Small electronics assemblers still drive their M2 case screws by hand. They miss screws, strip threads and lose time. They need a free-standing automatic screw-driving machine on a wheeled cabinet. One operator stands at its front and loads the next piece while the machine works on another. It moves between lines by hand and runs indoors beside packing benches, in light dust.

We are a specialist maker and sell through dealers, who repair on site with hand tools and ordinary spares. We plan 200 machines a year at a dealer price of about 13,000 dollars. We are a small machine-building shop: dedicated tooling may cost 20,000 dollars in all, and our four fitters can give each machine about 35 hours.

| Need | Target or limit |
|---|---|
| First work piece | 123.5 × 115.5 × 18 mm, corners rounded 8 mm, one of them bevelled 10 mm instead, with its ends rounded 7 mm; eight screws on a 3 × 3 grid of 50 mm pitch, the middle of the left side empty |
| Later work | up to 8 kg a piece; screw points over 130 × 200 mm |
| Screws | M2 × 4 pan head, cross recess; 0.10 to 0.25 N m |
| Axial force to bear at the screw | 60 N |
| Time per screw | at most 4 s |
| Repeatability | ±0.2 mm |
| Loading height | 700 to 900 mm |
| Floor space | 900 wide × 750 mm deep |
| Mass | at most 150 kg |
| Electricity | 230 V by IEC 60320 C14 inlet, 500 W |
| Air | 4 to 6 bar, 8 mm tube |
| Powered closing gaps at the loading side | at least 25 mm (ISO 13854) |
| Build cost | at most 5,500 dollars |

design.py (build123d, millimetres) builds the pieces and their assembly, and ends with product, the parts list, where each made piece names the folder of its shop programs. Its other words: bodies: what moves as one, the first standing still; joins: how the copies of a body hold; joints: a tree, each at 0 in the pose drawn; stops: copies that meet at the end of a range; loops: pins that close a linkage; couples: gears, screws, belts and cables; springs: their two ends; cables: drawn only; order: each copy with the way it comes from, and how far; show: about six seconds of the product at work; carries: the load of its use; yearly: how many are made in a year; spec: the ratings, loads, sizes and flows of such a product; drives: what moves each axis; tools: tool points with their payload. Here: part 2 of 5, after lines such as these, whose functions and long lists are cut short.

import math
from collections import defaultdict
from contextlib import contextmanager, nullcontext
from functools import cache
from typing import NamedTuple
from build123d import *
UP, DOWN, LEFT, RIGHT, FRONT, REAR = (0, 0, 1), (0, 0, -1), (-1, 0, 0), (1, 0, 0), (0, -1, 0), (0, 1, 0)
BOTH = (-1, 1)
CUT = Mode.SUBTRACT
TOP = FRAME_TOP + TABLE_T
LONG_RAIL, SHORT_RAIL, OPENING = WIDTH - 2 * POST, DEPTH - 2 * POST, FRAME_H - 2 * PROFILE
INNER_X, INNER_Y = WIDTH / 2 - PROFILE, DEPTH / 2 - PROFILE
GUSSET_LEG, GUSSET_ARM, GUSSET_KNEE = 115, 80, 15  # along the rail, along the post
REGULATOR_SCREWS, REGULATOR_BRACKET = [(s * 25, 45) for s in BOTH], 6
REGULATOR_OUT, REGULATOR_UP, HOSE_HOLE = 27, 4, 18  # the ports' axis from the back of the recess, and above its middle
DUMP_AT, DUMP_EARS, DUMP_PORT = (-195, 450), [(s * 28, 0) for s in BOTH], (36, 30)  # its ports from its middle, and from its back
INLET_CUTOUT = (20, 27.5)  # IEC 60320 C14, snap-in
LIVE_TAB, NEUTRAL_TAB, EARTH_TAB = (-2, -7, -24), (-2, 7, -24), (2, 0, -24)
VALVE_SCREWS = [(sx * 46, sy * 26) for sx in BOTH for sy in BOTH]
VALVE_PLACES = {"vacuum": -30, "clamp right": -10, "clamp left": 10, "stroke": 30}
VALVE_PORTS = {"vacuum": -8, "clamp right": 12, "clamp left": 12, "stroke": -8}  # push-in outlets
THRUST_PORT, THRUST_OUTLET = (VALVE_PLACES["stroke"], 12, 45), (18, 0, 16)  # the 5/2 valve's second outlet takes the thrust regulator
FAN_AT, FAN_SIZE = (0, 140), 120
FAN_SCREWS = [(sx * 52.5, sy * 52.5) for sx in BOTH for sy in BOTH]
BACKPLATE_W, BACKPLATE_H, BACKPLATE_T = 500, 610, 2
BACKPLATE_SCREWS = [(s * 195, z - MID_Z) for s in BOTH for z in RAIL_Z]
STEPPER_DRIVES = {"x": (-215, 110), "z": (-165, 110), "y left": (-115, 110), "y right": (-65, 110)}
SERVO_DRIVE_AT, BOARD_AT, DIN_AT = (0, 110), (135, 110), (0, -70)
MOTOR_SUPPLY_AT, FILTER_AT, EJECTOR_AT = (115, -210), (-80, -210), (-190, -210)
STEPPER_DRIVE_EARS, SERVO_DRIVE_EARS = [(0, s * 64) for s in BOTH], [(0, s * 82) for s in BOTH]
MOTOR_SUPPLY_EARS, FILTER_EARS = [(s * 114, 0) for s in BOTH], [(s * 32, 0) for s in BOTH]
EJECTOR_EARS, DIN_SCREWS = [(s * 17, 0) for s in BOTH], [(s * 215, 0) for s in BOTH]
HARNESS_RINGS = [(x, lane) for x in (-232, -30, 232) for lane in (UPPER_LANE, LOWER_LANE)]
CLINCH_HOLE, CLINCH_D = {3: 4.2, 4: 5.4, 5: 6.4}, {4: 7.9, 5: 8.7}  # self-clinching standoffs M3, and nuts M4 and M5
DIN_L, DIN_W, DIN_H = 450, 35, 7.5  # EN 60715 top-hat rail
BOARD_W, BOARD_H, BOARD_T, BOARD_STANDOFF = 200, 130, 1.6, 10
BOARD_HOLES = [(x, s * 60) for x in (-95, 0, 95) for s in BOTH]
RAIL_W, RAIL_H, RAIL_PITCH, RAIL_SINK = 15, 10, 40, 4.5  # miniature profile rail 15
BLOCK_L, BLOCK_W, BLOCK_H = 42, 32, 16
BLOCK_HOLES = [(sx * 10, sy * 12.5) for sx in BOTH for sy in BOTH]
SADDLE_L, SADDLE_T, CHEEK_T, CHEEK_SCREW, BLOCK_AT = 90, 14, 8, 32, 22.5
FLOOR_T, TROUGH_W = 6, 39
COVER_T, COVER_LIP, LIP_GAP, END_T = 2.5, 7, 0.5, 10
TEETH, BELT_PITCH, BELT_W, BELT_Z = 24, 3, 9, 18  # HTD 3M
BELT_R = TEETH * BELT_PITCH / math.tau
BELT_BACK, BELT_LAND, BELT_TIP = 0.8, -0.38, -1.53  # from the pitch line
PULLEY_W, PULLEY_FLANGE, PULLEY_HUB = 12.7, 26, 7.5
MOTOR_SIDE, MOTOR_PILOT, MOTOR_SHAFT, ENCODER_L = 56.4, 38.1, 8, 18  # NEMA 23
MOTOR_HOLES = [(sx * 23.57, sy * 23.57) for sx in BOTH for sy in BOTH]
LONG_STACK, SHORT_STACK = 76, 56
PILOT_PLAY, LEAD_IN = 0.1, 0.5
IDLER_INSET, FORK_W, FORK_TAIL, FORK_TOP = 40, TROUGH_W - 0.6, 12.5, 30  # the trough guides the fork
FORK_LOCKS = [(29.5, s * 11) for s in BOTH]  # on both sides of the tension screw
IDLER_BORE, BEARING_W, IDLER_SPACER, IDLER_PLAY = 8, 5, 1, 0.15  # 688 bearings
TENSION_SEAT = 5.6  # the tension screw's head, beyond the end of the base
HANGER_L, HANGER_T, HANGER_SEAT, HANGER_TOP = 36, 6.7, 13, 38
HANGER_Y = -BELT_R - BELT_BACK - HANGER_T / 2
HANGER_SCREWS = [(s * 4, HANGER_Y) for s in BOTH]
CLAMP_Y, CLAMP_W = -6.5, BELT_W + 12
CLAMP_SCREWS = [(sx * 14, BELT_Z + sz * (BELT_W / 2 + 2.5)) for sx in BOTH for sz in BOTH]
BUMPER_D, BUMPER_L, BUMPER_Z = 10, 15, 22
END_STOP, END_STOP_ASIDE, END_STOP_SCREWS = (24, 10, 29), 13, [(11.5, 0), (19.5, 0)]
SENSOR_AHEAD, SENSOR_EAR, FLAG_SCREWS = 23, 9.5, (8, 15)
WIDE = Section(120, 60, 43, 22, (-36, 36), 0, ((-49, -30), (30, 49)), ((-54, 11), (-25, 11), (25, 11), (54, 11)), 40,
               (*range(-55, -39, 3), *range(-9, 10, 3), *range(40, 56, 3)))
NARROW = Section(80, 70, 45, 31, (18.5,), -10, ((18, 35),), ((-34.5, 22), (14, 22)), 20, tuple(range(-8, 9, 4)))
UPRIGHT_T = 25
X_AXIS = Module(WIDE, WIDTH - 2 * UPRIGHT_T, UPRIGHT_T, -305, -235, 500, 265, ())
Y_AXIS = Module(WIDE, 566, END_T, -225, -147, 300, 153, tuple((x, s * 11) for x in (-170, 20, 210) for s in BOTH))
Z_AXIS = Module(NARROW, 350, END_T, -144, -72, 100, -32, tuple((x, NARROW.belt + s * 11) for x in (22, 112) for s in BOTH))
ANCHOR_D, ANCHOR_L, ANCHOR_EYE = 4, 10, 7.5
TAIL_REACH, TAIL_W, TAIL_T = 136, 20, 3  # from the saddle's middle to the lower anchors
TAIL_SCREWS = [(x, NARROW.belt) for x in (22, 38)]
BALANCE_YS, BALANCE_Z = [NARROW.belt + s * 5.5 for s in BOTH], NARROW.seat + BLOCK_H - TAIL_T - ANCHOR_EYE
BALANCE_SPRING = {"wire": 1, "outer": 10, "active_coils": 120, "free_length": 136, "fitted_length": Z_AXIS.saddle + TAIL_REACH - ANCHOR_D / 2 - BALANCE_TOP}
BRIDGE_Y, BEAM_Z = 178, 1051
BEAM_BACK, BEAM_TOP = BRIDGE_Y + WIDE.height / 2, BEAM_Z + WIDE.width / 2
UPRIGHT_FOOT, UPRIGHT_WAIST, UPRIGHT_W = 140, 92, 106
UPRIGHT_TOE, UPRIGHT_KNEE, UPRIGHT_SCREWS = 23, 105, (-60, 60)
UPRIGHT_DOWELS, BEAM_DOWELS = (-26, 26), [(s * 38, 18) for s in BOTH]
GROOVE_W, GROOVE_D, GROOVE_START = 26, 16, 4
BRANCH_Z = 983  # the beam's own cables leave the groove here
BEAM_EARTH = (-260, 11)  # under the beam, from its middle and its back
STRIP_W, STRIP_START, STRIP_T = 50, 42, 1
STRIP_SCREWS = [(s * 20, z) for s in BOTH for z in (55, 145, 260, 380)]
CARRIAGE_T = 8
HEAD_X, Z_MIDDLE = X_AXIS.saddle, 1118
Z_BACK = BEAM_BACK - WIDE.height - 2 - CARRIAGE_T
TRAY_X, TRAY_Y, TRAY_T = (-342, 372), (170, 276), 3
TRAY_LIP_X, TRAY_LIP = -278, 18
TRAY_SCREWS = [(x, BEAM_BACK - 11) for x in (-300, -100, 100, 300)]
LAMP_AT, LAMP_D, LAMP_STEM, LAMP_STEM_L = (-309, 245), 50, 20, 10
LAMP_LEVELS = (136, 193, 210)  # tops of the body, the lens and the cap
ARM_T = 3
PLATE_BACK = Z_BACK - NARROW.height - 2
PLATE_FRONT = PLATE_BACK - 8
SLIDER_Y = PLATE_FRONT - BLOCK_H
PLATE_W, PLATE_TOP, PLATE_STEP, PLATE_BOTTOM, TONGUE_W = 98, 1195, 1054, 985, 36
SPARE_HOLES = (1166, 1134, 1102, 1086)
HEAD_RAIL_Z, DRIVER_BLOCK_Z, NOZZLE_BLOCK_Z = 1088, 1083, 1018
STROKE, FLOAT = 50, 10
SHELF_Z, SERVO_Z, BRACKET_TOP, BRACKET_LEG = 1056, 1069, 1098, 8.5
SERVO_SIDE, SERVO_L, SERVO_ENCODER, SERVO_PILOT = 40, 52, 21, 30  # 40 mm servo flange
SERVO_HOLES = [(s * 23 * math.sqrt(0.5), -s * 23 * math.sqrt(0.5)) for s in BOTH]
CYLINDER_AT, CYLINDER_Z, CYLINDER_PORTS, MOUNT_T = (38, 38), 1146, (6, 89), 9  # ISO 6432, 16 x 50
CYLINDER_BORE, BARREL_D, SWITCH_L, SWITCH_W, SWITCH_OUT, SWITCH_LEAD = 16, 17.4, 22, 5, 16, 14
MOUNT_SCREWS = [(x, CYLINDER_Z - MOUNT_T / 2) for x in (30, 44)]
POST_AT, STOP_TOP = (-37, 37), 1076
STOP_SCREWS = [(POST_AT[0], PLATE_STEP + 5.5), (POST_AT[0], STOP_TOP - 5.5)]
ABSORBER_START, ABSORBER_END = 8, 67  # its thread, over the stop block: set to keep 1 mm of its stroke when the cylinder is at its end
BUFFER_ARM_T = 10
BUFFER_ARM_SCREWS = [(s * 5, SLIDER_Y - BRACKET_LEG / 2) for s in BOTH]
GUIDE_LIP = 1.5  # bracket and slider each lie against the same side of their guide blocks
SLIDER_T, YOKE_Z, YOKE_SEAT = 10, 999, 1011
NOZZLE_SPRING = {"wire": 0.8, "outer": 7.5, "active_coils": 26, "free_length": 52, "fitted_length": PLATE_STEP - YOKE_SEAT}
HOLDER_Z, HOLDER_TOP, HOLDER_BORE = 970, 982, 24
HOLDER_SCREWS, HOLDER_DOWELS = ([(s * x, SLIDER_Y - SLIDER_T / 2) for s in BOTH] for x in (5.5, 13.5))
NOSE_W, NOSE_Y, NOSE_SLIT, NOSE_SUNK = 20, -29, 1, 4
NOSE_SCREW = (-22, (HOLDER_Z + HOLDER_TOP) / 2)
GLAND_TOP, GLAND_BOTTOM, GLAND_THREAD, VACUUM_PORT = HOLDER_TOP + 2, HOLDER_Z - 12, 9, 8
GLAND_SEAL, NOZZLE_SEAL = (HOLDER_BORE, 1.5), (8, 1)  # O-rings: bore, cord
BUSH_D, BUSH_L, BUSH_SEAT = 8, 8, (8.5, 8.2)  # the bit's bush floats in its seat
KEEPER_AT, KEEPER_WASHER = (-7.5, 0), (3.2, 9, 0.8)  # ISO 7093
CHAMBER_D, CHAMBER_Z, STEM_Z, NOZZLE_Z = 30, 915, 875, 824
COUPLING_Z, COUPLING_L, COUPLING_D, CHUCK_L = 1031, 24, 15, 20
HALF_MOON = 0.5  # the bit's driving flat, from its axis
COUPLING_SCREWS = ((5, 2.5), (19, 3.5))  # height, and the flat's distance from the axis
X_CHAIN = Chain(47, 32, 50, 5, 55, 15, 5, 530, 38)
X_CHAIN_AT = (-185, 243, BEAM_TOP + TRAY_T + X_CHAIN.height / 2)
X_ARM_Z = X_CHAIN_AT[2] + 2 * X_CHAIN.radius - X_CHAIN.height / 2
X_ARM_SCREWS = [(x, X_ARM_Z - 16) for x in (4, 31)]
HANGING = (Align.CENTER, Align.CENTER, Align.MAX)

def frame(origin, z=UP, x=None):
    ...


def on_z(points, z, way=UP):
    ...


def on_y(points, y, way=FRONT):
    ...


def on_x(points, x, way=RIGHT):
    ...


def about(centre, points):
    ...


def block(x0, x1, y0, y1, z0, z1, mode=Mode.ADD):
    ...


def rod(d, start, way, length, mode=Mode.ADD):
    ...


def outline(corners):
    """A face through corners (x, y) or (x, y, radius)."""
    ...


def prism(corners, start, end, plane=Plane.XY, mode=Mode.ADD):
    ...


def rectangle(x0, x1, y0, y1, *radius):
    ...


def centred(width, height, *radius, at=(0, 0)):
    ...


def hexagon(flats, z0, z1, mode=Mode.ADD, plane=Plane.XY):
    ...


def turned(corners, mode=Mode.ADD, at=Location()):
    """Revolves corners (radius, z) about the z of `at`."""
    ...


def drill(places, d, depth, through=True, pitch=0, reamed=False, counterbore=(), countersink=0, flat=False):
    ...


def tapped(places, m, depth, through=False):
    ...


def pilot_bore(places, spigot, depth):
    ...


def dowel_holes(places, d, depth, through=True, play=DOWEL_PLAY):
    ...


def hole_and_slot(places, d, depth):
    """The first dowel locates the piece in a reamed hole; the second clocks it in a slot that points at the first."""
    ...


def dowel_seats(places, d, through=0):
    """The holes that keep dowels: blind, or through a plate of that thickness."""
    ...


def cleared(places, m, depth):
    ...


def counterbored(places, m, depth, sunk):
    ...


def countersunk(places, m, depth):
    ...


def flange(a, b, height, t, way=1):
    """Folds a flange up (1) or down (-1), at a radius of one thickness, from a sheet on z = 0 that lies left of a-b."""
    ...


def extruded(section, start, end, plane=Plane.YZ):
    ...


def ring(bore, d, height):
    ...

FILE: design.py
def make_inlet_boot():
    """Covers the inlet's live tabs."""
    width, height = INLET_CUTOUT
    with BuildPart() as boot:
        prism(centred(width + 3, height + 3, 1.5), -35, -9)
        prism(centred(width - 1.2, height - 1.6), -33.5, -9, mode=CUT)
        for d, at in ((6.2, LIVE_TAB), (3.2, EARTH_TAB)):
            rod(d, at, DOWN, 15, CUT)
    return boot.part


LUBRICATOR_X, BOWL_THREAD, GAUGE_AT, GAUGE_FACE = 44, 30, (0, -2, REGULATOR_OUT + 20), 24
G_QUARTER, G_EIGHTH = (13.16, 1.337), (9.73, 0.907)  # ISO 228 G1/4 and G1/8: diameter, pitch


def make_regulator_body():
    """Filter-regulator and lubricator with their bracket; y is up."""
    with BuildPart() as body:
        prism(centred(40, 40, 5, at=(0, REGULATOR_OUT)), -22, 25, Plane.XZ)
        prism(centred(40, 40, 5, at=(LUBRICATOR_X, REGULATOR_OUT)), -14, 25, Plane.XZ)
        rod(20, (-32, 0, REGULATOR_OUT), RIGHT, 108)
        turned([(0, 22), (19, 22), (19, 36), (16, 38), (15, 76, 3), (0, 76)], at=frame((0, 0, REGULATOR_OUT), REAR))
        rod(16, (LUBRICATOR_X, 14, REGULATOR_OUT), REAR, 22)
        block(-32, 32, 28, 55, 0, REGULATOR_BRACKET)
        block(-22, 22, 28, 31, 0, REGULATOR_OUT)
        rod(G_EIGHTH[0], GAUGE_AT, DOWN, 9, CUT)
        rod(G_QUARTER[0], (-32, 0, REGULATOR_OUT), RIGHT, 11, CUT)
        for x in (0, LUBRICATOR_X):
            rod(BOWL_THREAD, (x, -25, REGULATOR_OUT), REAR, 9, CUT)
        cleared(on_z(REGULATOR_SCREWS, REGULATOR_BRACKET), 5, REGULATOR_BRACKET)
    return body.part


def make_gauge_case():
    r = G_EIGHTH[0] / 2
    with BuildPart() as case:
        turned([(0, -7), (r, -7), (r, 0), (7, 0), (7, 3), (22, 3, 2), (22, 27, 1), (17.5, 27), (17.5, GAUGE_FACE + 1.5),
                (18.5, GAUGE_FACE + 1.5), (18.5, GAUGE_FACE), (0, GAUGE_FACE)])
    return case.part


def make_gauge_dial():
    with BuildPart() as dial:
        rod(37, (0, 0, 0), UP, 1.5)
        with Locations(Location((0, 0, 1.5), (0, 0, -45))), PolarLocations(15, 11, 0, 297):
            Box(4, 0.7, 0.8, mode=CUT)
        prism([(-11, -11), (4, 2), (2, 4)], 1.5, 2.3)
    return dial.part


def make_regulator_bowl():
    """It can drop twice its thread's length in the recess; two screws from outside free the whole unit."""
    with BuildPart() as bowl:
        turned([(13, -6), (BOWL_THREAD / 2, -6), (BOWL_THREAD / 2, 0), (16, 0), (15, 60, 10), (4, 60), (4, 67), (2.5, 67), (2.5, 73), (0, 73), (0, 57.5), (12.5, 57.5, 8)])
    return bowl.part


def make_slide_valve():
    with BuildPart() as valve:
        turned([(4, -8), (G_QUARTER[0] / 2, -8), (G_QUARTER[0] / 2, 0), (13, 0, 1), (13, 8), (11.5, 10), (11.5, 22), (13, 24), (13, 32, 1), (8, 32), (8, 40), (6.5, 40), (6.5, 48), (4, 48)])
    return valve.part


# ---------------------------------------------------------------- Electrics and pneumatics in the cabinet

def make_valve_manifold():
    with BuildPart() as manifold:
        prism(centred(104, 64, 2), 0, 18)
        for name, x in VALVE_PLACES.items():  # valves, their coils and their push-in ports
            block(x - 9, x + 9, -22, 26, 18, 45)
            block(x - 8, x + 8, -58, -22, 21, 43)
            rod(9, (x, VALVE_PORTS[name], 45), UP, 6)
        rod(5, THRUST_PORT, DOWN, 4.5, CUT)
        tapped(on_z(VALVE_SCREWS, 0, DOWN), 3, 7)
    return manifold.part


def make_thrust_regulator():
    """Sets the pressure that pushes the bit down; its check valve lets the cylinder vent."""
    with BuildPart() as regulator:
        rod(5, (0, 0, 0), DOWN, 3.5)
        hexagon(8, 0, 4)
        turned([(0, 4), (6, 4), (6, 23), (3, 23), (3, 26), (5, 26), (5, 32, 1), (0, 32)])
        rod(9, THRUST_OUTLET, LEFT, THRUST_OUTLET[0])
    return regulator.part


def make_dump_valve():
    """The air passes along y. Without current it shuts the supply off, and vents everything behind it."""
    reach, out = DUMP_PORT
    with BuildPart() as valve:
        cased(40, 60, 45, DUMP_EARS)
        rod(14, (0, -reach, out), REAR, 2 * reach)
        block(-15, 15, -28, 0, 45, 75)  # coil
        block(-10, 10, 6, 28, 45, 65)  # pressure switch
        rod(12, (-20, 20, out), LEFT, 22)  # silencer
    return valve.part


def make_fan():
    with BuildPart() as fan:
        prism(centred(FAN_SIZE, FAN_SIZE, 6), 0, 25)
        rod(114, (0, 0, 0), UP, 25, CUT)
        rod(42, (0, 0, 2), UP, 23)
        with Locations((0, 0, 23.5)), PolarLocations(39, 4, 45):
            Box(40, 5, 3)
        with Locations((0, 0, 11.5)), PolarLocations(36, 7):
            Box(36, 24, 1.2, rotation=(35, 0, 0))
        cleared(on_z(FAN_SCREWS, 25), 4, 25)
    return fan.part


BACKPLATE_UNITS = [*(("Stepper drive", at, STEPPER_DRIVE_EARS) for at in STEPPER_DRIVES.values()), ("Servo drive", SERVO_DRIVE_AT, SERVO_DRIVE_EARS),
                   ("Motor supply", MOTOR_SUPPLY_AT, MOTOR_SUPPLY_EARS), ("Mains filter", FILTER_AT, FILTER_EARS), ("Ejector", EJECTOR_AT, EJECTOR_EARS),
                   ("Mounting rail", DIN_AT, DIN_SCREWS), *(("Harness ring", at, [(0, 0)]) for at in HARNESS_RINGS)]
BACKPLATE_NUTS = [hole for _, at, ears in BACKPLATE_UNITS for hole in about(at, ears)]


def make_backplate():
    """Its corners are notched round the gussets."""
    with BuildPart() as plate:
        prism(centred(BACKPLATE_W, OPENING - 4, 5), 0, BACKPLATE_T)
        prism(centred(2 * (INNER_X - GUSSET_LEG) - 10, BACKPLATE_H, 5), 0, BACKPLATE_T)
        cleared(on_z(BACKPLATE_SCREWS, BACKPLATE_T), 5, BACKPLATE_T)
        drill(on_z(BACKPLATE_NUTS, BACKPLATE_T), CLINCH_HOLE[4], BACKPLATE_T)
        drill(on_z(about(BOARD_AT, BOARD_HOLES), BACKPLATE_T), CLINCH_HOLE[3], BACKPLATE_T)
    return plate.part


def make_harness_ring():
    """The leads are pushed in through the gap at its top, and tied to it."""
    with BuildPart() as holder:
        prism(rectangle(-15.5, 15.5, 0, 56, 3), -5, 5, Plane.YZ)
        prism(rectangle(-13.5, 13.5, 2, 54, 1), -5, 5, Plane.YZ, CUT)
        block(-5, 5, -4.5, 4.5, 50, 56, CUT)
        cleared(on_z([(0, 0)], 2), 4, 2)
    return holder.part


def cased(width, height, depth, ears):
    """A case on a foot with two screw ears."""
    prism(centred(width, height, 1.5), 0, depth)
    prism(centred(max(width, 2 * ears[1][0] + 10), max(height, 2 * ears[1][1] + 10), 1.5), 0, 2)
    cleared(on_z(ears, 2), 4, 2)


def cooling_slots(x, height, depth):
    with Locations((x, 0, depth / 2 + 2)):
        with Locations(*[(0, 0, z) for z in range(8 - depth // 2, depth // 2 - 8, 8)]):
            Box(14, height, 4, mode=CUT)


def make_stepper_drive():
    with BuildPart() as drive:
        cased(34, 118, 76, STEPPER_DRIVE_EARS)
        cooling_slots(-17, 118, 76)
        for y, length in ((40, 30), (0, 34), (-42, 14)):  # keyed plugs: motor and encoder, signals, supply
            prism(centred(12, length, at=(0, y)), 76, 88)
    return drive.part


def make_servo_drive():
    with BuildPart() as drive:
        cased(42, 150, 130, SERVO_DRIVE_EARS)
        cooling_slots(-21, 150, 130)
        for y, length in ((40, 30), (0, 34), (-42, 24)):
            prism(centred(14, length, at=(0, y)), 130, 142)
    return drive.part


def make_motor_supply():
    with BuildPart() as supply:
        cased(215, 115, 30, MOTOR_SUPPLY_EARS)
        block(-107.5, -92, -45, 45, 16, 30, CUT)  # terminal ledge
        with Locations((50, 0, 30)), GridLocations(7, 1, 8, 1):
            Box(3.5, 50, 3, mode=CUT)
    return supply.part


def make_mains_filter():
    with BuildPart() as unit:
        cased(50, 64, 30, FILTER_EARS)
    return unit.part


def make_ejector():
    with BuildPart() as ejector:
        cased(22, 90, 45, EJECTOR_EARS)
        prism(centred(20, 30, 2, at=(0, -25)), 45, 65)  # vacuum switch
    return ejector.part


def make_mounting_rail():
    half = [(12.5, 1), (12.5, DIN_H), (DIN_W / 2, DIN_H), (DIN_W / 2, DIN_H - 1), (13.5, DIN_H - 1), (13.5, 0)]
    with BuildPart() as rail:
        prism(half + [(-y, z) for y, z in half[::-1]], -DIN_L / 2, DIN_L / 2, Plane.YZ)
        cleared(on_z(DIN_SCREWS, 1), 4, 1)
    return rail.part


DIN_SIZES = {"Earth bar": (48, 50, 40, 6), "Breaker": (36, 82, 70, 2), "Contactor": (45, 78, 84, 4), "Safety relay": (22.5, 100, 112, 4),
             "Logic supply": (40, 90, 100, 4), "Terminal row": (84, 50, 42, 12)}  # width, height, depth, ways


def make_rail_unit(name):
    """A unit that snaps over the lips of the mounting rail, with screw terminals on its shoulders."""
    width, height, depth, ways = DIN_SIZES[name]
    half = [(DIN_W / 2 + 0.1, DIN_H), (DIN_W / 2 + 0.1, DIN_H - 1), (DIN_W / 2 - 0.6, DIN_H - 1), (DIN_W / 2 + 1, 3), (height / 2, 3),
            (height / 2, depth - 14), (height / 2 - 14, depth - 14), (height / 2 - 14, depth)]
    with BuildPart() as unit:
        prism(half + [(-y, z) for y, z in half[::-1]], -width / 2, width / 2, Plane.YZ)
        with Locations((0, 0, depth - 14)), GridLocations(width / ways, height - 14, ways, 2):
            Cylinder(2.2, 6, mode=CUT)
    return unit.part


def make_controller_board():
    with BuildPart() as board:
        prism(centred(BOARD_W, BOARD_H), 0, BOARD_T)
        drill(on_z(BOARD_HOLES, BOARD_T), 3.2, BOARD_T)
    return board.part


# ---------------------------------------------------------------- Belt modules

def rail_holes(length):
    count = int((length - 12) // RAIL_PITCH) + 1
    return [(k - (count - 1) / 2) * RAIL_PITCH for k in range(count)]


def base_section(s):
    half, ledge = s.width / 2, s.seat + 1
    left, right = s.belt - TROUGH_W / 2, s.belt + TROUGH_W / 2
    side = [(half, 0, 1), (half, ledge - 0.8), (half - 0.5, ledge), (half, ledge + 0.8), (half, s.wall, 1), (half - 3, s.wall, 1), (half - 3, ledge)]
    outside = side + [(right, ledge), (right, FLOOR_T), (left, FLOOR_T), (left, ledge)] + [(-y, *rest) for y, *rest in side[::-1]]
    return outside, [rectangle(a, b, 5, s.seat - 8.5, 1.5) for a, b in s.chambers]


def seat_edges(y):
    """A milled seat; its rail lies against the shoulder on the trough's side."""
    return y - math.copysign(RAIL_W / 2, y), y + math.copysign(RAIL_W / 2 + 0.5, y)


def module_base(m):
    s, half = m.section, m.length / 2
    extruded(base_section(s), -half, half)
    for y in s.rails:
        block(-half, half, *seat_edges(y), s.seat, s.seat + 1, CUT)
    tapped(on_z([(m.rail_middle + x, y) for y in s.rails for x in rail_holes(m.rail_length)], s.seat), 3, 5.5)
    tapped(on_z(about(m.sensor, [(e * SENSOR_EAR, 0) for e in BOTH]), s.seat), 3, 5.5)
    tapped([at * Pos(*p) for at in m.end_stops for p in END_STOP_SCREWS], 4, 7.1)
    pilot_bore(on_z([(m.motor, s.belt)], 0, DOWN), MOTOR_PILOT, FLOOR_T)
    tapped(on_z(about((m.motor, s.belt), MOTOR_HOLES), 0, DOWN), 4, 8.5)
    drill(on_z([m.lead_hole], 0, DOWN), 6, s.seat + 1, countersink=7.5)
    drill(on_z(about((m.home, s.belt), HANGER_SCREWS), 0, DOWN), 6, FLOOR_T)  # at home, a key reaches the belt hanger from behind
    tapped(on_z(about((m.idler, s.belt), FORK_LOCKS), 0, DOWN), 4, FLOOR_T, through=True)
    tapped(on_x(s.end_screws, half) + on_x(s.end_screws, -half, LEFT), 5, 12)
    if m.mounts:
        countersunk(on_z(m.mounts, FLOOR_T), 5, FLOOR_T)
        hole_and_slot(on_z(m.dowels, 0, DOWN), 4, FLOOR_T)


def make_x_beam():
    with BuildPart() as beam:
        module_base(X_AXIS)
        seats = on_y([(x, BEAM_BACK - y) for x, y in TRAY_SCREWS], WIDE.width / 2, REAR) + on_y([BEAM_EARTH], -WIDE.width / 2)
        tapped(seats, 4, WIDE.width / 2 - WIDE.chambers[1][1], through=True)
        for e in BOTH:
            dowel_seats(on_x(BEAM_DOWELS, e * X_AXIS.length / 2, (e, 0, 0)), 4)
    return beam.part


def make_y_base():
    with BuildPart() as base:
        module_base(Y_AXIS)
    return base.part


def make_z_base():
    with BuildPart() as base:
        module_base(Z_AXIS)
        tapped(on_z([(Z_MIDDLE - z, x) for x, z in X_ARM_SCREWS], 0, DOWN), 4, FLOOR_T, through=True)
    return base.part


def cover_section(s):
    half, top = s.width / 2, s.height
    side = [(half - COVER_T, top - COVER_T), (half - COVER_T, top - COVER_LIP, 0.5), (half, top - COVER_LIP, 0.5), (half, top, 1.5)]
    ribs = [corner for y in s.grooves[::-1] for corner in ((y + 0.8, top), (y, top - 0.5), (y - 0.8, top))]
    return side + ribs + [(-y, *rest) for y, *rest in side[::-1]], []


def module_cover(m):
    s, half = m.section, m.length / 2 + m.end
    with BuildPart() as cover:
        extruded(cover_section(s), -half, half)
        for e in BOTH:  # the lips stop short of the end plates
            block(e * (m.length / 2 - LIP_GAP), e * half, -s.width, s.width, 0, s.height - COVER_T, CUT)
        cleared(on_z(m.cover_screws, s.height - COVER_T, DOWN), 3, COVER_T)
    return cover.part


def make_x_cover():
    return module_cover(X_AXIS)


def make_y_cover():
    return module_cover(Y_AXIS)


def make_z_cover():
    return module_cover(Z_AXIS)


def end_plate(s, end, anchors=()):
    """Closes the motor end (-1) or the idler end (1); it lies flat, with its outer face up."""
    with BuildPart() as plate:
        prism(rectangle(-s.width / 2, s.width / 2, 0, s.height - COVER_T, 1), 0, END_T)
        counterbored(on_z([(end * y, z) for y, z in s.end_screws], END_T), 5, END_T, 5)
        tapped(on_y([(e * s.cover_screw, END_T / 2) for e in BOTH], s.height - COVER_T, REAR), 3, 7)
        if end > 0:
            counterbored(on_z([(s.belt, BELT_Z)], END_T), 4, END_T, END_T - TENSION_SEAT)
        if anchors:
            tapped(on_z([(end * y, BALANCE_Z) for y in anchors], 0, DOWN), 3, 6)
    return plate.part


def make_y_rear_plate():
    return end_plate(WIDE, -1)


def make_y_front_plate():
    return end_plate(WIDE, 1)


def make_z_top_plate():
    return end_plate(NARROW, -1, BALANCE_YS)


def make_z_bottom_plate():
    return end_plate(NARROW, 1)


def cheek_dowels(s):
    return [(0, e * (s.width / 2 + 1 + CHEEK_T / 2)) for e in BOTH]


def cheek_screws(s):
    return [(e * CHEEK_SCREW, y) for e in BOTH for _, y in cheek_dowels(s)]


def block_screws(s):
    return [hole for y in s.rails for e in BOTH for hole in about((e * BLOCK_AT, y), BLOCK_HOLES)]


def saddle_body(s):
    """Lies on the blocks, passes out between wall and cover, and rises in two cheeks."""
    under, inner = s.seat + BLOCK_H, s.width / 2 + 1
    top, outer, wing = under + SADDLE_T, inner + CHEEK_T, max(under, s.wall + 1)
    side = [(outer, wing), (outer, s.height + 2), (inner, s.height + 2), (inner, top)]
    if wing > under:
        side = [(inner - 8, under), (inner - 8, wing)] + side
    prism(side + [(-y, z) for y, z in side[::-1]], -SADDLE_L / 2, SADDLE_L / 2, Plane.YZ)
    counterbored(on_z(block_screws(s), top), 3, SADDLE_T, 5.5)
    tapped(on_z(cheek_screws(s), s.height + 2), 4, 10)
    dowel_seats(on_z(cheek_dowels(s), s.height + 2), 4)
    tapped(on_x([(s.rails[-1] - y, under + SADDLE_T / 2) for y in FLAG_SCREWS], -SADDLE_L / 2, LEFT), 3, 6)
    if under > HANGER_TOP:  # a pad reaches down to the belt hanger
        prism(centred(HANGER_L, HANGER_T, at=(0, s.belt + HANGER_Y)), HANGER_TOP, under)
    tapped(on_z(about((0, s.belt), HANGER_SCREWS), HANGER_TOP, DOWN), 3, 6.5)


def make_wide_saddle():
    with BuildPart() as saddle:
        saddle_body(WIDE)
    return saddle.part


def make_z_saddle():
    with BuildPart() as saddle:
        saddle_body(NARROW)
        tapped(on_z(TAIL_SCREWS, NARROW.seat + BLOCK_H, DOWN), 3, 8)
    return saddle.part


def guide_section(play):
    w, n, h = RAIL_W / 2 + play, 6.3 + play, RAIL_H + play
    half = [(w, 0), (w, 4.5), (n, 5.8), (n, 6.8), (w, 8), (w, h)]
    return half + [(-y, z) for y, z in half[::-1]]


def make_guide_rail(length):
    with BuildPart() as rail:
        prism(guide_section(0), -length / 2, length / 2, Plane.YZ)
        drill(on_z([(x, 0) for x in rail_holes(length)], RAIL_H), 3.5, RAIL_H, counterbore=(6, RAIL_SINK))
    return rail.part


def make_guide_block():
    with BuildPart() as carriage:
        prism(centred(26.7, BLOCK_W), 4, BLOCK_H)
        prism(centred(BLOCK_L, BLOCK_W - 1), 4, BLOCK_H - 0.6)  # end caps and wipers
        prism(guide_section(0.05), -BLOCK_L, BLOCK_L, Plane.YZ, CUT)
        drill(on_z(BLOCK_HOLES, BLOCK_H), 3, 4)
    return carriage.part


def motor_socket(stack):
    """The face of the keyed socket: at the encoder's side on the long motor, on its end on the short one."""
    return frame((27, 0, -stack - ENCODER_L / 2), RIGHT) if stack == LONG_STACK else frame((0, 8, -stack - ENCODER_L - 3), DOWN)


def make_stepper(stack):
    """The flange's face is z = 0; the encoder and its socket are at the rear."""
    with BuildPart() as motor:
        prism(centred(MOTOR_SIDE, MOTOR_SIDE, 4), -stack, 0)
        for x, y in MOTOR_HOLES:
            prism(centred(20, 20, 4.8, at=(x + math.copysign(5.2, x), y + math.copysign(5.2, y))), -stack, -5, mode=CUT)
        for z in (-10, 13 - stack):  # seams between the stack and its end caps
            extrude(Pos(0, 0, z) * (outline(centred(60, 60)) - outline(centred(MOTOR_SIDE - 0.8, MOTOR_SIDE - 0.8))), amount=0.6, dir=UP, mode=CUT)
        if stack == SHORT_STACK:  # cover over the windings' leads
            block(0, MOTOR_SIDE / 2 + 9, -12, 12, 2 - stack, 30 - stack)
        rod(MOTOR_PILOT, (0, 0, 0), UP, 1.6)
        prism(centred(40, 40, 8), -stack - ENCODER_L, -stack)
        with Locations(motor_socket(stack)):
            Cylinder(6, 7, align=HANGING)
        drill(on_z(MOTOR_HOLES, 0), 5.1, 5)
        rod(MOTOR_SHAFT + 0.1, (0, 0, 1.6), DOWN, stack, CUT)
        rod(30.4, (0, 0, -9.9), DOWN, stack - 24.8, CUT)
    return motor.part


def make_stepper_rotor(stack):
    with BuildPart() as rotor:
        rod(MOTOR_SHAFT, (0, 0, 21), DOWN, stack + 15)
        chamfer(rotor.edges().group_by(Axis.Z)[-1], 0.5)
        rod(30, (0, 0, -10), DOWN, stack - 25)
        block(3.5, 5, -4, 4, 6, 21, CUT)
    return rotor.part


def toothed_wheel(middle=0):
    """Teeth and flanges, about z = middle."""
    tip, groove = BELT_R + BELT_LAND, outline([(0.3, 1), (-1.28, 0.92, 0.88), (-1.28, -0.92, 0.88), (0.3, -1)])
    with BuildSketch(Plane.XY.offset(middle), mode=Mode.PRIVATE) as teeth:
        Circle(tip)
        with PolarLocations(tip, TEETH):
            add(groove, mode=CUT)
    extrude(teeth.sketch, amount=PULLEY_W / 2, both=True)
    for s in BOTH:
        rod(PULLEY_FLANGE, (0, 0, middle + s * PULLEY_W / 2), (0, 0, -s), 1.2)


PULLEY_MIDDLE, PULLEY_SCREW_Z = PULLEY_HUB + PULLEY_W / 2, PULLEY_HUB / 2


def make_pulley():
    with BuildPart() as pulley:
        toothed_wheel(PULLEY_MIDDLE)
        rod(16, (0, 0, 0), UP, PULLEY_HUB)
        Hole(MOTOR_SHAFT / 2)
        for way in (RIGHT, REAR):
            rod(4.06, (0, 0, PULLEY_SCREW_Z), way, 9, CUT)
    return pulley.part


def make_idler():
    with BuildPart() as idler:
        toothed_wheel()
        Hole(7)
        for s in BOTH:  # seats for two 688 bearings
            rod(15.988, (0, 0, s * PULLEY_W / 2), (0, 0, -s), BEARING_W, CUT)
    return idler.part


def make_belt(m):
    """Round the motor's pulley, at the origin, and the idler."""
    span, wrap = m.idler - m.motor, math.pi * BELT_R

    def point(s, h):
        far, s = divmod(s % (2 * (span + wrap)), span + wrap)
        turn = max(s - span, 0) / BELT_R
        x, y = min(s, span) + (BELT_R + h) * math.sin(turn), (BELT_R + h) * math.cos(turn)
        return (span - x, -y) if far else (x, y)

    tooth = [(-1, BELT_LAND), (-0.45, BELT_TIP), (0.45, BELT_TIP), (1, BELT_LAND)]
    inside = Wire.make_polygon([point(k * BELT_PITCH + u, h) for k in range(round(2 * (span + wrap) / BELT_PITCH)) for u, h in tooth])
    with BuildPart() as belt:
        with BuildSketch(mode=Mode.PRIVATE) as back, Locations((span / 2, 0)):
            SlotCenterToCenter(span, 2 * (BELT_R + BELT_BACK))
        extrude(Face(back.wire(), [inside]), amount=BELT_W, dir=UP)
    return belt.part


def make_idler_fork():
    gap = (PULLEY_W + IDLER_PLAY) / 2 + IDLER_SPACER
    with BuildPart() as fork:
        prism([(-10, FLOOR_T), (36, FLOOR_T), (36, FORK_TAIL), (23, FORK_TAIL), (23, FORK_TOP), (-10, FORK_TOP),
               (-10, BELT_Z + gap), (15, BELT_Z + gap), (15, BELT_Z - gap), (-10, BELT_Z - gap)], -FORK_W / 2, FORK_W / 2, Plane.XZ)
        dowel_holes(on_z([(0, 0)], FORK_TOP), IDLER_BORE, FORK_TOP - FLOOR_T, play=0)
        tapped(on_x([(0, BELT_Z)], 15, LEFT), 4, 8, through=True)
        with BuildSketch(Plane.XY.offset(FLOOR_T)), Locations(*FORK_LOCKS):
            SlotCenterToCenter(4, 4.6)
        extrude(amount=FORK_TAIL, mode=CUT)
    return fork.part


IDLER_PIN_L, IDLER_PIN_GRIP = FORK_TOP - FLOOR_T - 0.5, 4


def idler_pin_profile():
    """It slips through both bearings."""
    slip, tight, grip = (IDLER_BORE - 0.02) / 2, (IDLER_BORE + 0.03) / 2, IDLER_PIN_L - IDLER_PIN_GRIP
    return [(0, 0), (slip - LEAD_IN, 0), (slip, LEAD_IN), (slip, grip), (tight, grip + LEAD_IN), (tight, IDLER_PIN_L), (0, IDLER_PIN_L)]


def make_idler_pin():
    with BuildPart() as pin:
        turned(idler_pin_profile())
    return pin.part


def make_belt_hanger():
    with BuildPart() as hanger:
        prism(centred(HANGER_L, HANGER_T, at=(0, HANGER_Y)), FLOOR_T + 1.5, HANGER_TOP)
        tapped(on_y(CLAMP_SCREWS, HANGER_Y + HANGER_T / 2, REAR), 3, HANGER_T, through=True)
        upright_plate(rectangle(-10, 10, 0, HANGER_SEAT, 3.2), HANGER_Y - HANGER_T, HANGER_Y + HANGER_T, CUT)
        cleared(on_z(HANGER_SCREWS, HANGER_TOP), 3, HANGER_TOP - HANGER_SEAT)
    return hanger.part

def make_belt_clamp():
    """Its ridges lie between the belt's teeth."""
    ridges = [(k * BELT_PITCH + u, -BELT_R - h) for k in range(-5, 6) for u, h in ((-0.95, BELT_TIP), (-0.4, BELT_LAND), (0.4, BELT_LAND), (0.95, BELT_TIP))]
    with BuildPart() as clamp:
        prism([(-HANGER_L / 2, CLAMP_Y), (-HANGER_L / 2, -BELT_R - BELT_TIP), *[(x + BELT_PITCH / 2, y) for x, y in ridges],
               (HANGER_L / 2, -BELT_R - BELT_TIP), (HANGER_L / 2, CLAMP_Y)], BELT_Z - CLAMP_W / 2, BELT_Z + CLAMP_W / 2)
        cleared(on_y(CLAMP_SCREWS, CLAMP_Y, REAR), 3, 6)
    return clamp.part


BUMPER_SEAT = frame((0, 0, BUMPER_Z), LEFT)


def make_end_stop():
    """Holds a bumper end on to the saddle: a laden table at 500 mm/s is stopped in 4.3 mm, by 670 N."""
    length, width, height = END_STOP
    with BuildPart() as stop:
        upright_plate([(0, 0), (length, 0), (length, height), (0, height, 1)], -width / 2, width / 2)
        cleared(on_z(END_STOP_SCREWS, height), 4, height)
        tapped([BUMPER_SEAT], 4, 6.5)
    return stop.part


def make_bumper():
    with BuildPart() as bumper:
        rod(BUMPER_D, (0, 0, 0), UP, BUMPER_L)
        rod(4, (0, 0, 0), DOWN, 5)
    return bumper.part


def make_home_sensor():
    with BuildPart() as sensor:
        prism(centred(26, 13, 2), 0, 3.5)
        prism(centred(7, 13), 0, 26)
        prism(centred(7, 5), 15, 26, mode=CUT)
        cleared(on_z([(s * SENSOR_EAR, 0) for s in BOTH], 3.5), 3, 3.5)
    return sensor.part


def make_home_flag():
    with BuildPart() as flag:
        block(1.5, 20, -5, 5, 0, 1)
        flange((1.5, 5), (1.5, -5), SENSOR_AHEAD + 3, 1)
        cleared(on_z([(x, 0) for x in FLAG_SCREWS], 1), 3, 1)
    return flag.part


def make_spring_anchor():
    with BuildPart() as anchor:
        rod(ANCHOR_D, (0, 0, 0), UP, ANCHOR_L)
        rod(2, (0, -ANCHOR_D, ANCHOR_EYE), REAR, 2 * ANCHOR_D, CUT)
        hexagon(5, 0, 2)
        rod(3, (0, 0, 0), DOWN, 5)
    return anchor.part


def make_spring_tail():
    """Reaches down from the Z saddle, so that the balance springs can be long and soft."""
    with BuildPart() as tail:
        prism(rectangle(TAIL_SCREWS[0][0] - 7, TAIL_REACH + 5, NARROW.belt - TAIL_W / 2, NARROW.belt + TAIL_W / 2, 2), 0, TAIL_T)
        cleared(on_z(TAIL_SCREWS, TAIL_T), 3, TAIL_T)
        tapped(on_z([(TAIL_REACH, y) for y in BALANCE_YS], TAIL_T), 3, TAIL_T, through=True)
    return tail.part


def coil(spring):
    return ring(spring["outer"] - 2 * spring["wire"], spring["outer"], spring["fitted_length"])


def make_balance_spring():
    return coil(BALANCE_SPRING)


# ---------------------------------------------------------------- Bridge

def upright(side):
    """Lies flat with its outer face up: x across from the bridge's middle, y up from the tabletop."""
    top, beam = BEAM_TOP - TOP, BEAM_Z - TOP
    front, back = side * (COVER_T - WIDE.height / 2), side * WIDE.height / 2
    foot = [(UPRIGHT_FOOT / 2, 0), (UPRIGHT_FOOT / 2, UPRIGHT_TOE), (UPRIGHT_WAIST / 2, UPRIGHT_TOE, 6.2), (UPRIGHT_W / 2, UPRIGHT_KNEE)]
    with BuildPart() as plate:
        prism([*[(side * x, *rest) for x, *rest in foot], (back, top - WIDE.width, 20), (back, top), (front, top), (front, top - WIDE.width - 2, 20),
               *[(-side * x, *rest) for x, *rest in foot[::-1]]], 0, UPRIGHT_T)
        counterbored(on_z([(back - side * z, beam + y) for y, z in WIDE.end_screws], UPRIGHT_T), 5, UPRIGHT_T, 5.5)
        dowel_holes(on_z([(back - side * z, beam + y) for y, z in BEAM_DOWELS], 0, DOWN), 4, 5.5, through=False)
        cleared(on_y([(x, UPRIGHT_T / 2) for x in UPRIGHT_SCREWS], 0), 8, UPRIGHT_TOE)
        dowel_holes(on_y([(x, UPRIGHT_T / 2) for x in UPRIGHT_DOWELS], 0), 6, 10, through=False)
        tapped(on_x([(beam + s * WIDE.cover_screw, UPRIGHT_T / 2) for s in BOTH], front, (-side, 0, 0)), 3, 7)
        if side > 0:
            counterbored(on_z([(back - BELT_Z, beam)], UPRIGHT_T), 4, UPRIGHT_T, UPRIGHT_T - TENSION_SEAT)
            for s in BOTH:  # the cover's lips slide out here
                rod(18, (front - 3.5, beam + s * (WIDE.width - COVER_T) / 2, 0), UP, UPRIGHT_T, CUT)
        else:  # the loom's groove
            prism(rectangle(-GROOVE_W / 2, GROOVE_W / 2, GROOVE_START, top + 10, 9), UPRIGHT_T - GROOVE_D, UPRIGHT_T, mode=CUT)
            prism(centred(GROOVE_W, 36, 7, at=(0, BRANCH_Z - TOP - 5)), 0, UPRIGHT_T, mode=CUT)
            tapped(on_z(STRIP_SCREWS, UPRIGHT_T), 3, 6.5)
    return plate.part


def make_left_upright():
    return upright(-1)


def make_right_upright():
    return upright(1)


def make_loom_cover():
    with BuildPart() as cover:
        prism(rectangle(-STRIP_W / 2, STRIP_W / 2, STRIP_START, BEAM_TOP - TOP - 4, 2), 0, STRIP_T)
        cleared(on_z(STRIP_SCREWS, STRIP_T), 3, STRIP_T)
    return cover.part


def make_carriage_plate():
    with BuildPart() as plate:
        prism(centred(NARROW.width, WIDE.width + 2 * CHEEK_T + 8, 2), 0, CARRIAGE_T)
        countersunk(on_z(cheek_screws(WIDE), CARRIAGE_T), 4, CARRIAGE_T)
        tapped(on_z([(v, Z_MIDDLE - u - BEAM_Z) for u, v in Z_AXIS.mounts], CARRIAGE_T), 5, CARRIAGE_T, through=True)
        hole_and_slot(on_z(cheek_dowels(WIDE), 0, DOWN), 4, CARRIAGE_T)
        dowel_seats(on_z([(v, Z_MIDDLE - u - BEAM_Z) for u, v in Z_AXIS.dowels], CARRIAGE_T), 4, CARRIAGE_T)
    return plate.part


def make_chain_tray():
    near, far = TRAY_Y[0] + 2 * TRAY_T, TRAY_Y[1] - 2 * TRAY_T
    with BuildPart() as channel:
        prism([(TRAY_X[0], near, 4), (TRAY_X[1], near), (TRAY_X[1], far), (TRAY_X[0], far, 4)], 0, TRAY_T)
        flange((TRAY_LIP_X, near), (TRAY_X[1], near), TRAY_LIP, TRAY_T)
        flange((TRAY_X[1], far), (TRAY_LIP_X, far), TRAY_LIP, TRAY_T)
        cleared(on_z(TRAY_SCREWS + about(X_CHAIN_AT, X_CHAIN.screws), TRAY_T), 4, TRAY_T)
        drill(on_z([LAMP_AT], TRAY_T), LAMP_STEM + 0.4, TRAY_T)
    return channel.part


def make_x_chain_arm():
    """Reaches back from the Z base under the chain's moving end."""
    holes = [(X_CHAIN_AT[0] + X_CHAIN.end + x - HEAD_X, X_CHAIN_AT[1] + y) for x, y in X_CHAIN.screws]
    root = Z_BACK + 2 * ARM_T
    with BuildPart() as arm:
        prism([(-4, root), (58, root), (58, TRAY_Y[1] - 8, 4), (36, TRAY_Y[1] - 8, 4), (-4, root + 50)], 0, ARM_T)
        flange((-4, root), (40, root), 24, ARM_T, -1)
        cleared(on_z(holes, ARM_T) + on_y([(x, z - X_ARM_Z + ARM_T) for x, z in X_ARM_SCREWS], Z_BACK), 4, ARM_T)
    return arm.part


def chain_eyes(c):
    """Leaves only the outer half of each side plate round the pivot at the origin, with its hole."""
    block(-c.height, c.height / 2 + 0.5, c.wall / 2 - c.width / 2 - 0.1, c.width / 2 - c.wall / 2 + 0.1, -c.height, c.height, CUT)
    rod(c.height / 3 + 0.2, (0, -c.width, 0), REAR, 2 * c.width, CUT)


def chain_pins(c, x):
    """Leaves only the inner half of each side plate round the pivot at x, with its pin."""
    start, inside = x - c.height / 2 - 0.5, c.width / 2 - c.wall
    block(start, x + c.height, -inside, inside, -c.height, c.height, CUT)
    for s in BOTH:
        block(start, x + c.height, s * (inside + c.wall / 2), s * c.width, -c.height, c.height, CUT)
        rod(c.height / 3, (x, s * inside, 0), (0, s, 0), c.wall)


def make_chain_link(c):
    inside, bar = c.width / 2 - c.wall, c.height / 2 - c.wall / 2
    with BuildPart() as link:
        with BuildSketch(Plane.XZ), Locations((c.pitch / 2, 0)):
            SlotCenterToCenter(c.pitch, c.height)
        extrude(amount=c.width / 2, both=True)
        block(-c.height, c.pitch + c.height, -inside, inside, -bar, bar, CUT)
        chain_eyes(c)
        chain_pins(c, c.pitch)
    return link.part


def make_chain_end(c, moving, floor):
    """An end bracket behind its pivot, with its screw plate below (-1) or above (1)."""
    inside, half = c.width / 2 - c.wall, c.height / 2
    with BuildPart() as end:
        block(-c.bracket, 0, -c.width / 2, c.width / 2, -half, half)
        rod(c.height, (0, -c.width / 2, 0), REAR, c.width)
        block(-c.bracket, c.height, -inside, inside, floor * (half - c.wall / 2), -floor * half, CUT)
        if moving:
            chain_eyes(c)
        else:
            chain_pins(c, 0)
        cleared(on_z(c.screws, half), 4 if c is X_CHAIN else 3, c.height)
    return end.part


def make_lamp_body():
    r = LAMP_D / 2
    with BuildPart() as body:
        turned([(0, 0), (r - 3, 0), (r - 3, 16), (r, 20), (r, LAMP_LEVELS[0]), (0, LAMP_LEVELS[0])])
        rod(LAMP_STEM, (0, 0, 0), DOWN, LAMP_STEM_L)
        with Locations(*[(0, 0, z) for z in range(98, 120, 4)]), PolarLocations(r, 8):  # the buzzer's slots
            Box(6, 14, 1.8, mode=CUT)
    return body.part


def make_lamp_lens():
    low, high = LAMP_LEVELS[:2]
    r = LAMP_D / 2
    with BuildPart() as lens:
        turned([(r - 2, low), (r, low), *[c for z in range(low + 7, high - 3, 7) for c in ((r, z - 0.6), (r - 0.4, z), (r, z + 0.6))], (r, high), (r - 2, high)])
    return lens.part


def make_lamp_cap():
    with BuildPart() as cap:
        turned([(0, LAMP_LEVELS[1]), (LAMP_D / 2, LAMP_LEVELS[1]), (LAMP_D / 2, LAMP_LEVELS[2], 6), (0, LAMP_LEVELS[2])])
    return cap.part


# ---------------------------------------------------------------- Head

def upright_plate(corners, y0, y1, mode=Mode.ADD):
    prism(corners, -y1, -y0, Plane.XZ, mode)


def head_block_holes(z):
    return [(across, z + along) for along, across in BLOCK_HOLES]


HEAD_PLATE_SCREWS, HEAD_PLATE_DOWELS = ([(v, Z_MIDDLE - Z_AXIS.saddle - u) for u, v in holes(NARROW)] for holes in (cheek_screws, cheek_dowels))


def make_head_plate():
    half = [(TONGUE_W / 2, PLATE_BOTTOM, 2), (TONGUE_W / 2, PLATE_STEP, 7), (PLATE_W / 2, PLATE_STEP, 2), (PLATE_W / 2, PLATE_TOP, 2)]
    t = PLATE_BACK - PLATE_FRONT
    with BuildPart() as plate:
        upright_plate(half + [(-x, z, r) for x, z, r in half[::-1]], PLATE_FRONT, PLATE_BACK)
        cleared(on_y(HEAD_PLATE_SCREWS + [(HEAD_PLATE_SCREWS[0][0], z) for z in SPARE_HOLES], PLATE_FRONT), 4, t)
        dowel_holes(on_y(HEAD_PLATE_DOWELS, PLATE_BACK, REAR), 4, t)
        tapped(on_y([(0, HEAD_RAIL_Z + z) for z in rail_holes(Z_AXIS.rail_length)], PLATE_FRONT), 3, t, through=True)
        countersunk(on_y(MOUNT_SCREWS + STOP_SCREWS, PLATE_BACK, REAR), 3, t)
    return plate.part


def make_cylinder_mount():
    with BuildPart() as mount:
        x, y = CYLINDER_AT
        prism([(x - 13, y - 13, 4), (x + 13, y - 13, 4), (x + 13, PLATE_FRONT), (x - 13, PLATE_FRONT)], CYLINDER_Z - MOUNT_T, CYLINDER_Z)
        drill(on_z([CYLINDER_AT], CYLINDER_Z), 16.5, MOUNT_T, countersink=17.5)  # ISO 6432 nose M16, with play to line the rod up
        tapped(on_y(MOUNT_SCREWS, PLATE_FRONT, REAR), 3, 6)
    return mount.part


def make_stop_block():
    with BuildPart() as stop:
        x, y = POST_AT
        prism([(x - 9, y - 8, 3), (x + 9, y - 8, 3), (x + 9, PLATE_FRONT), (x - 9, PLATE_FRONT)], PLATE_STEP, STOP_TOP)
        tapped(on_y(STOP_SCREWS, PLATE_FRONT, REAR), 3, 6)
        tapped(on_z([POST_AT], PLATE_STEP, DOWN), 4, 10)
    return stop.part


def make_driver_bracket():
    x, y = CYLINDER_AT
    half, leg, lip = SERVO_SIDE / 2 + 4, SLIDER_Y - BRACKET_LEG, SLIDER_Y + GUIDE_LIP
    with BuildPart() as bracket:
        prism([(-half, -half, 2), (half, -half, 2), (half, y - 8, 7), (x + 8, y - 8, 5), (x + 8, y + 8, 5), (x - 8, y + 8), (x - 16, lip, 8), (-half, lip)], SHELF_Z, SERVO_Z)
        block(-TONGUE_W / 2, TONGUE_W / 2, leg, lip, SERVO_Z, BRACKET_TOP)
        block(-half, BLOCK_W / 2, SLIDER_Y, lip, SHELF_Z, BRACKET_TOP, CUT)
        pilot_bore(on_z([(0, 0)], SERVO_Z), SERVO_PILOT, SERVO_Z - SHELF_Z)
        tapped(on_z(SERVO_HOLES, SERVO_Z), 4, SERVO_Z - SHELF_Z, through=True)
        tapped(on_z([CYLINDER_AT], SERVO_Z), 6, SERVO_Z - SHELF_Z, through=True)
        tapped(on_z(BUFFER_ARM_SCREWS, BRACKET_TOP), 3, 7.5)
        cleared(on_y(head_block_holes(DRIVER_BLOCK_Z), SLIDER_Y, REAR), 3, BRACKET_LEG)
    return bracket.part


def make_buffer_arm():
    x, y = POST_AT
    top, back = BRACKET_TOP + BUFFER_ARM_T, SLIDER_Y - 0.5
    with BuildPart() as arm:
        prism([(x - 8, y - 8, 5), (TONGUE_W / 2, y - 8, 2), (TONGUE_W / 2, back), (x + 16, back, 8), (x + 8, y + 8), (x - 8, y + 8, 5)], BRACKET_TOP, top)
        drill(on_z([POST_AT], top), 8, BUFFER_ARM_T, pitch=1)
        cleared(on_z(BUFFER_ARM_SCREWS, top), 3, BUFFER_ARM_T)
    return arm.part


def make_shock_absorber():
    """Its cap lies on z = 0."""
    with BuildPart() as absorber:
        turned([(0, 0), (3.3, 0), (3.3, 5), (1.5, 5), (1.5, ABSORBER_START), (4, ABSORBER_START), (4, ABSORBER_END), (3, ABSORBER_END + 3), (0, ABSORBER_END + 3)])
    return absorber.part


def make_cylinder_body():
    """The shoulder lies on z = 0, the nose below it; the ports face +x."""
    with BuildPart() as body:
        turned([(3.05, -17), (8, -17), (8, 0), (10, 0), (10, 18), (BARREL_D / 2, 20), (BARREL_D / 2, 81), (10, 83), (10, 104), (6, 104), (6, 118, 2), (0, 118),
                (0, 80), (CYLINDER_BORE / 2, 80), (CYLINDER_BORE / 2, 20), (3.05, 20)])
        for z in CYLINDER_PORTS:
            block(9, 11, -6, 6, z - 5, z + 5, CUT)
            rod(5, (9, 0, z), LEFT, 4.5, CUT)
    return body.part


def make_cylinder_switch():
    """Lies along the barrel at +x, its tip on z = 0."""
    with BuildPart() as switch:
        block(0, SWITCH_OUT, -SWITCH_W / 2, SWITCH_W / 2, 0, SWITCH_L)
        rod(BARREL_D, (0, 0, 0), UP, SWITCH_L, CUT)
    return switch.part


def make_switch_band():
    """A thin strap round barrel and switch, drawn tight by a screw."""
    with BuildPart() as band:
        for t, mode in ((0.3, Mode.ADD), (0, CUT)):
            rod(BARREL_D + 2 * t, (0, 0, -3), UP, 6, mode)
            block(0, SWITCH_OUT + t, -SWITCH_W / 2 - t, SWITCH_W / 2 + t, -3, 3, mode)
        rod(4.5, (SWITCH_OUT - 3, SWITCH_W / 2, 0), REAR, 2)
    return band.part


def make_cylinder_rod():
    """Drawn fully out."""
    with BuildPart() as piston:
        r = CYLINDER_BORE / 2 - 0.05
        turned([(0, -38 - STROKE), (3, -38 - STROKE), (3, 20), (r, 20), (r, 80 - STROKE), (0, 80 - STROKE)])
    return piston.part


def servo_case(z0, z1):
    a, b = SERVO_SIDE / 2, SERVO_SIDE / 2 - 3
    prism([(-b, -a), (b, -a), (a, -b), (a, b), (b, a), (-b, a), (-a, b), (-a, -b)], z0, z1)
    for x, y in SERVO_HOLES:
        prism(centred(16, 16, 3.8, at=(x + math.copysign(4.2, x), y + math.copysign(4.2, y))), max(z0, 5), z1, mode=CUT)


def make_servo_body():
    with BuildPart() as body:
        servo_case(0, SERVO_L)
        rod(SERVO_PILOT, (0, 0, 0), DOWN, 2.5)
        cleared(on_z(SERVO_HOLES, 5), 4, 5)
        rod(8.1, (0, 0, -2.5), UP, SERVO_L, CUT)
        rod(18.4, (0, 0, 9.9), UP, 30.2, CUT)
    return body.part


def make_servo_encoder():
    with BuildPart() as cap:
        servo_case(SERVO_L, SERVO_L + SERVO_ENCODER)
        block(SERVO_SIDE / 2, SERVO_SIDE / 2 + 12, -2, 14, SERVO_L + 3, SERVO_L + 17)  # keyed plug
    return cap.part


def make_servo_rotor():
    with BuildPart() as rotor:
        turned([(0, -25), (3.5, -25), (4, -24.5), (4, 10), (9, 10), (9, 40), (4, 40), (4, 48), (0, 48)])
        block(-4, 4, -5, -3.5, -25, -10, CUT)
    return rotor.part


def coupling_profile():
    r = COUPLING_D / 2
    return [(3.3, 0), (r - 0.5, 0), (r, 0.5), (r, COUPLING_L - 0.5), (r - 0.5, COUPLING_L), (4.3, COUPLING_L), (4, COUPLING_L - 0.3), (4, 12), (3, 11), (3, 0.3)]


def make_coupling():
    with BuildPart() as coupling:
        turned(coupling_profile())
        tapped(on_y([(0, z) for z, _ in COUPLING_SCREWS], -COUPLING_D / 2), 4, 5.5, through=True)
    return coupling.part


def make_bit_chuck():
    """For 4 mm shanks with a half-moon drive; its own shank stands above z = 0."""
    with BuildPart() as chuck:
        turned([(2, -CHUCK_L), (4, -CHUCK_L), (5, 2 - CHUCK_L), (5, -1), (4, 0), (3, 0), (3, 10), (0, 10), (0, -5), (2, -5)])
        block(-3, 3, -4, -2.5, 1, 10, CUT)
        block(-2.5, 2.5, HALF_MOON + 0.05, 2.5, -10, -5)
    return chuck.part


def make_bit():
    with BuildPart() as bit:
        turned([(0, 0), (0.4, 0), (1.25, 2), (1.25, 90), (2, 92), (2, 199.6), (1.6, 200), (0, 200)])
        block(-2, 2, HALF_MOON, 2, 194.5, 200, CUT)
        with PolarLocations(1.35, 4, 45):  # cross point
            Box(1.5, 1.5, 6, rotation=(0, 0, 45), mode=CUT)
    return bit.part


def make_nozzle_slider():
    x, top, half = POST_AT[0], PLATE_STEP - FLOAT, TONGUE_W / 2
    with BuildPart() as slider:
        upright_plate([(-half, HOLDER_TOP), (half, HOLDER_TOP), (half, top), (x + 7.5, top), (x + 7.5, YOKE_SEAT, 3.2), (x - 7.5, YOKE_SEAT, 3.2), (x - 7.5, top),
                       (x - 14, top), (x - 14, YOKE_Z, 1), (-half, YOKE_Z, 3.2)], SLIDER_Y - SLIDER_T, SLIDER_Y)
        block(BLOCK_W / 2, half, SLIDER_Y, SLIDER_Y + GUIDE_LIP, HOLDER_TOP, top)
        counterbored(on_y(head_block_holes(NOZZLE_BLOCK_Z), SLIDER_Y - SLIDER_T), 3, SLIDER_T, 3.5)
        cleared(on_z([POST_AT], YOKE_Z, DOWN), 5, YOKE_SEAT - YOKE_Z)
        tapped(on_z(HOLDER_SCREWS, HOLDER_TOP, DOWN), 4, 10)
        dowel_seats(on_z(HOLDER_DOWELS, HOLDER_TOP, DOWN), 4)
    return slider.part


POST_HEAD, POST_THREAD = 4, 8


def post_profile():
    top = PLATE_STEP - YOKE_Z
    return [(0, -POST_HEAD), (4.5, -POST_HEAD), (4.5, 0), (2.5, 0), (2.5, top), (2, top), (2, top + POST_THREAD - 0.5), (1.5, top + POST_THREAD), (0, top + POST_THREAD)]


def make_spring_post():
    with BuildPart() as post:
        turned(post_profile())
        hexagon(2.5, -POST_HEAD, -1.5, CUT)
    return post.part


def make_nozzle_spring():
    return coil(NOZZLE_SPRING)


def make_nozzle_holder():
    """Its slit nose clamps the gland."""
    half, nose, t = TONGUE_W / 2, NOSE_W / 2, HOLDER_TOP - HOLDER_Z
    side, jaw = [(nose, NOSE_Y, 1), (nose, -16, 6.2), (half, -10, 12), (half, SLIDER_Y)], nose - NOSE_SLIT / 2
    with BuildPart() as holder:
        prism(side + [(-x, *rest) for x, *rest in side[::-1]], HOLDER_Z, HOLDER_TOP)
        pilot_bore(on_z([(0, 0)], HOLDER_TOP), HOLDER_BORE, t)
        cleared(on_z(HOLDER_SCREWS, HOLDER_TOP), 4, t)
        dowel_holes(on_z(HOLDER_DOWELS, HOLDER_TOP), 4, t)
        counterbored(on_x([NOSE_SCREW], nose), 4, jaw, NOSE_SUNK)
        tapped(on_x([NOSE_SCREW], -nose, LEFT), 4, jaw, through=True)
        block(-NOSE_SLIT / 2, NOSE_SLIT / 2, NOSE_Y, 0, HOLDER_Z, HOLDER_TOP, CUT)
    return holder.part


def gland_profile():
    """From the holder's top face: flange, spigot and M24 x 1 thread; inside, the bush's seat.
    The bush follows the bit, and the vacuum draws it onto the seat's floor."""
    r, top, low = HOLDER_BORE / 2, GLAND_TOP - HOLDER_TOP, GLAND_BOTTOM - HOLDER_TOP
    seat, floor = BUSH_SEAT[0] / 2, top - BUSH_SEAT[1]
    return [(2.5, low), (r - 0.7, low), (r, low + 0.7), (r, 0), (14.5, 0), (14.5, top), (seat, top), (seat, floor), (2.5, floor)]


def make_vacuum_gland():
    with BuildPart() as gland:
        turned(gland_profile())
        port = on_z([(VACUUM_PORT, 0)], GLAND_TOP - HOLDER_TOP)
        tapped(port, 5, 5)
        drill(port, 3, GLAND_TOP - GLAND_BOTTOM)
        tapped(on_z([KEEPER_AT], GLAND_TOP - HOLDER_TOP), 3, 6)
    return gland.part


CHAMBER_L, CHAMBER_FLOOR, CHAMBER_THREAD, CHAMBER_MOUTH = HOLDER_Z - CHAMBER_Z, 13, 14, 4


def sealed_mouth(bore, cord, face, inward):
    """From an end face inward: a lead-in, a seat that squeezes the O-ring by a fifth, and a plain bore before the thread."""
    seat, width, plain = bore / 2 + 0.8 * cord, 1.4 * cord, bore / 2 + 0.05
    return [(r, face + inward * depth) for r, depth in ((seat + 0.3, 0), (seat, 0.3), (seat, width), (plain, width), (plain, CHAMBER_MOUTH))]


GLAND_MOUTH, NOZZLE_MOUTH = sealed_mouth(*GLAND_SEAL, CHAMBER_L, -1), sealed_mouth(*NOZZLE_SEAL, 0, 1)


def chamber_profile():
    r, bore = CHAMBER_D / 2, HOLDER_BORE / 2
    return [(r - 3, 0), (r, 3), (r, CHAMBER_L - 0.5), (r - 0.5, CHAMBER_L), *GLAND_MOUTH, (bore, CHAMBER_L - CHAMBER_MOUTH), (bore, CHAMBER_L - CHAMBER_THREAD),
            (bore - 0.5, CHAMBER_L - CHAMBER_THREAD), (bore - 0.5, CHAMBER_FLOOR), (4, CHAMBER_FLOOR), (4, CHAMBER_MOUTH), *NOZZLE_MOUTH[::-1]]


def make_vacuum_chamber():
    with BuildPart() as chamber:
        turned(chamber_profile())
        drill(on_z([(s * 9, 0) for s in BOTH], 0, DOWN), 3, 4, through=False)  # for a pin spanner
    return chamber.part


NOZZLE_L, NOZZLE_LAND, NOZZLE_THREAD = CHAMBER_Z - STEM_Z, 2.5, 12
COLLAR_D, COLLAR_H, COLLAR_FLATS = 11.5, 4, 10
TUBE_D, TUBE_BORE, TUBE_SEAT = 5, 3.4, 10
TUBE_L = STEM_Z + TUBE_SEAT - NOZZLE_Z
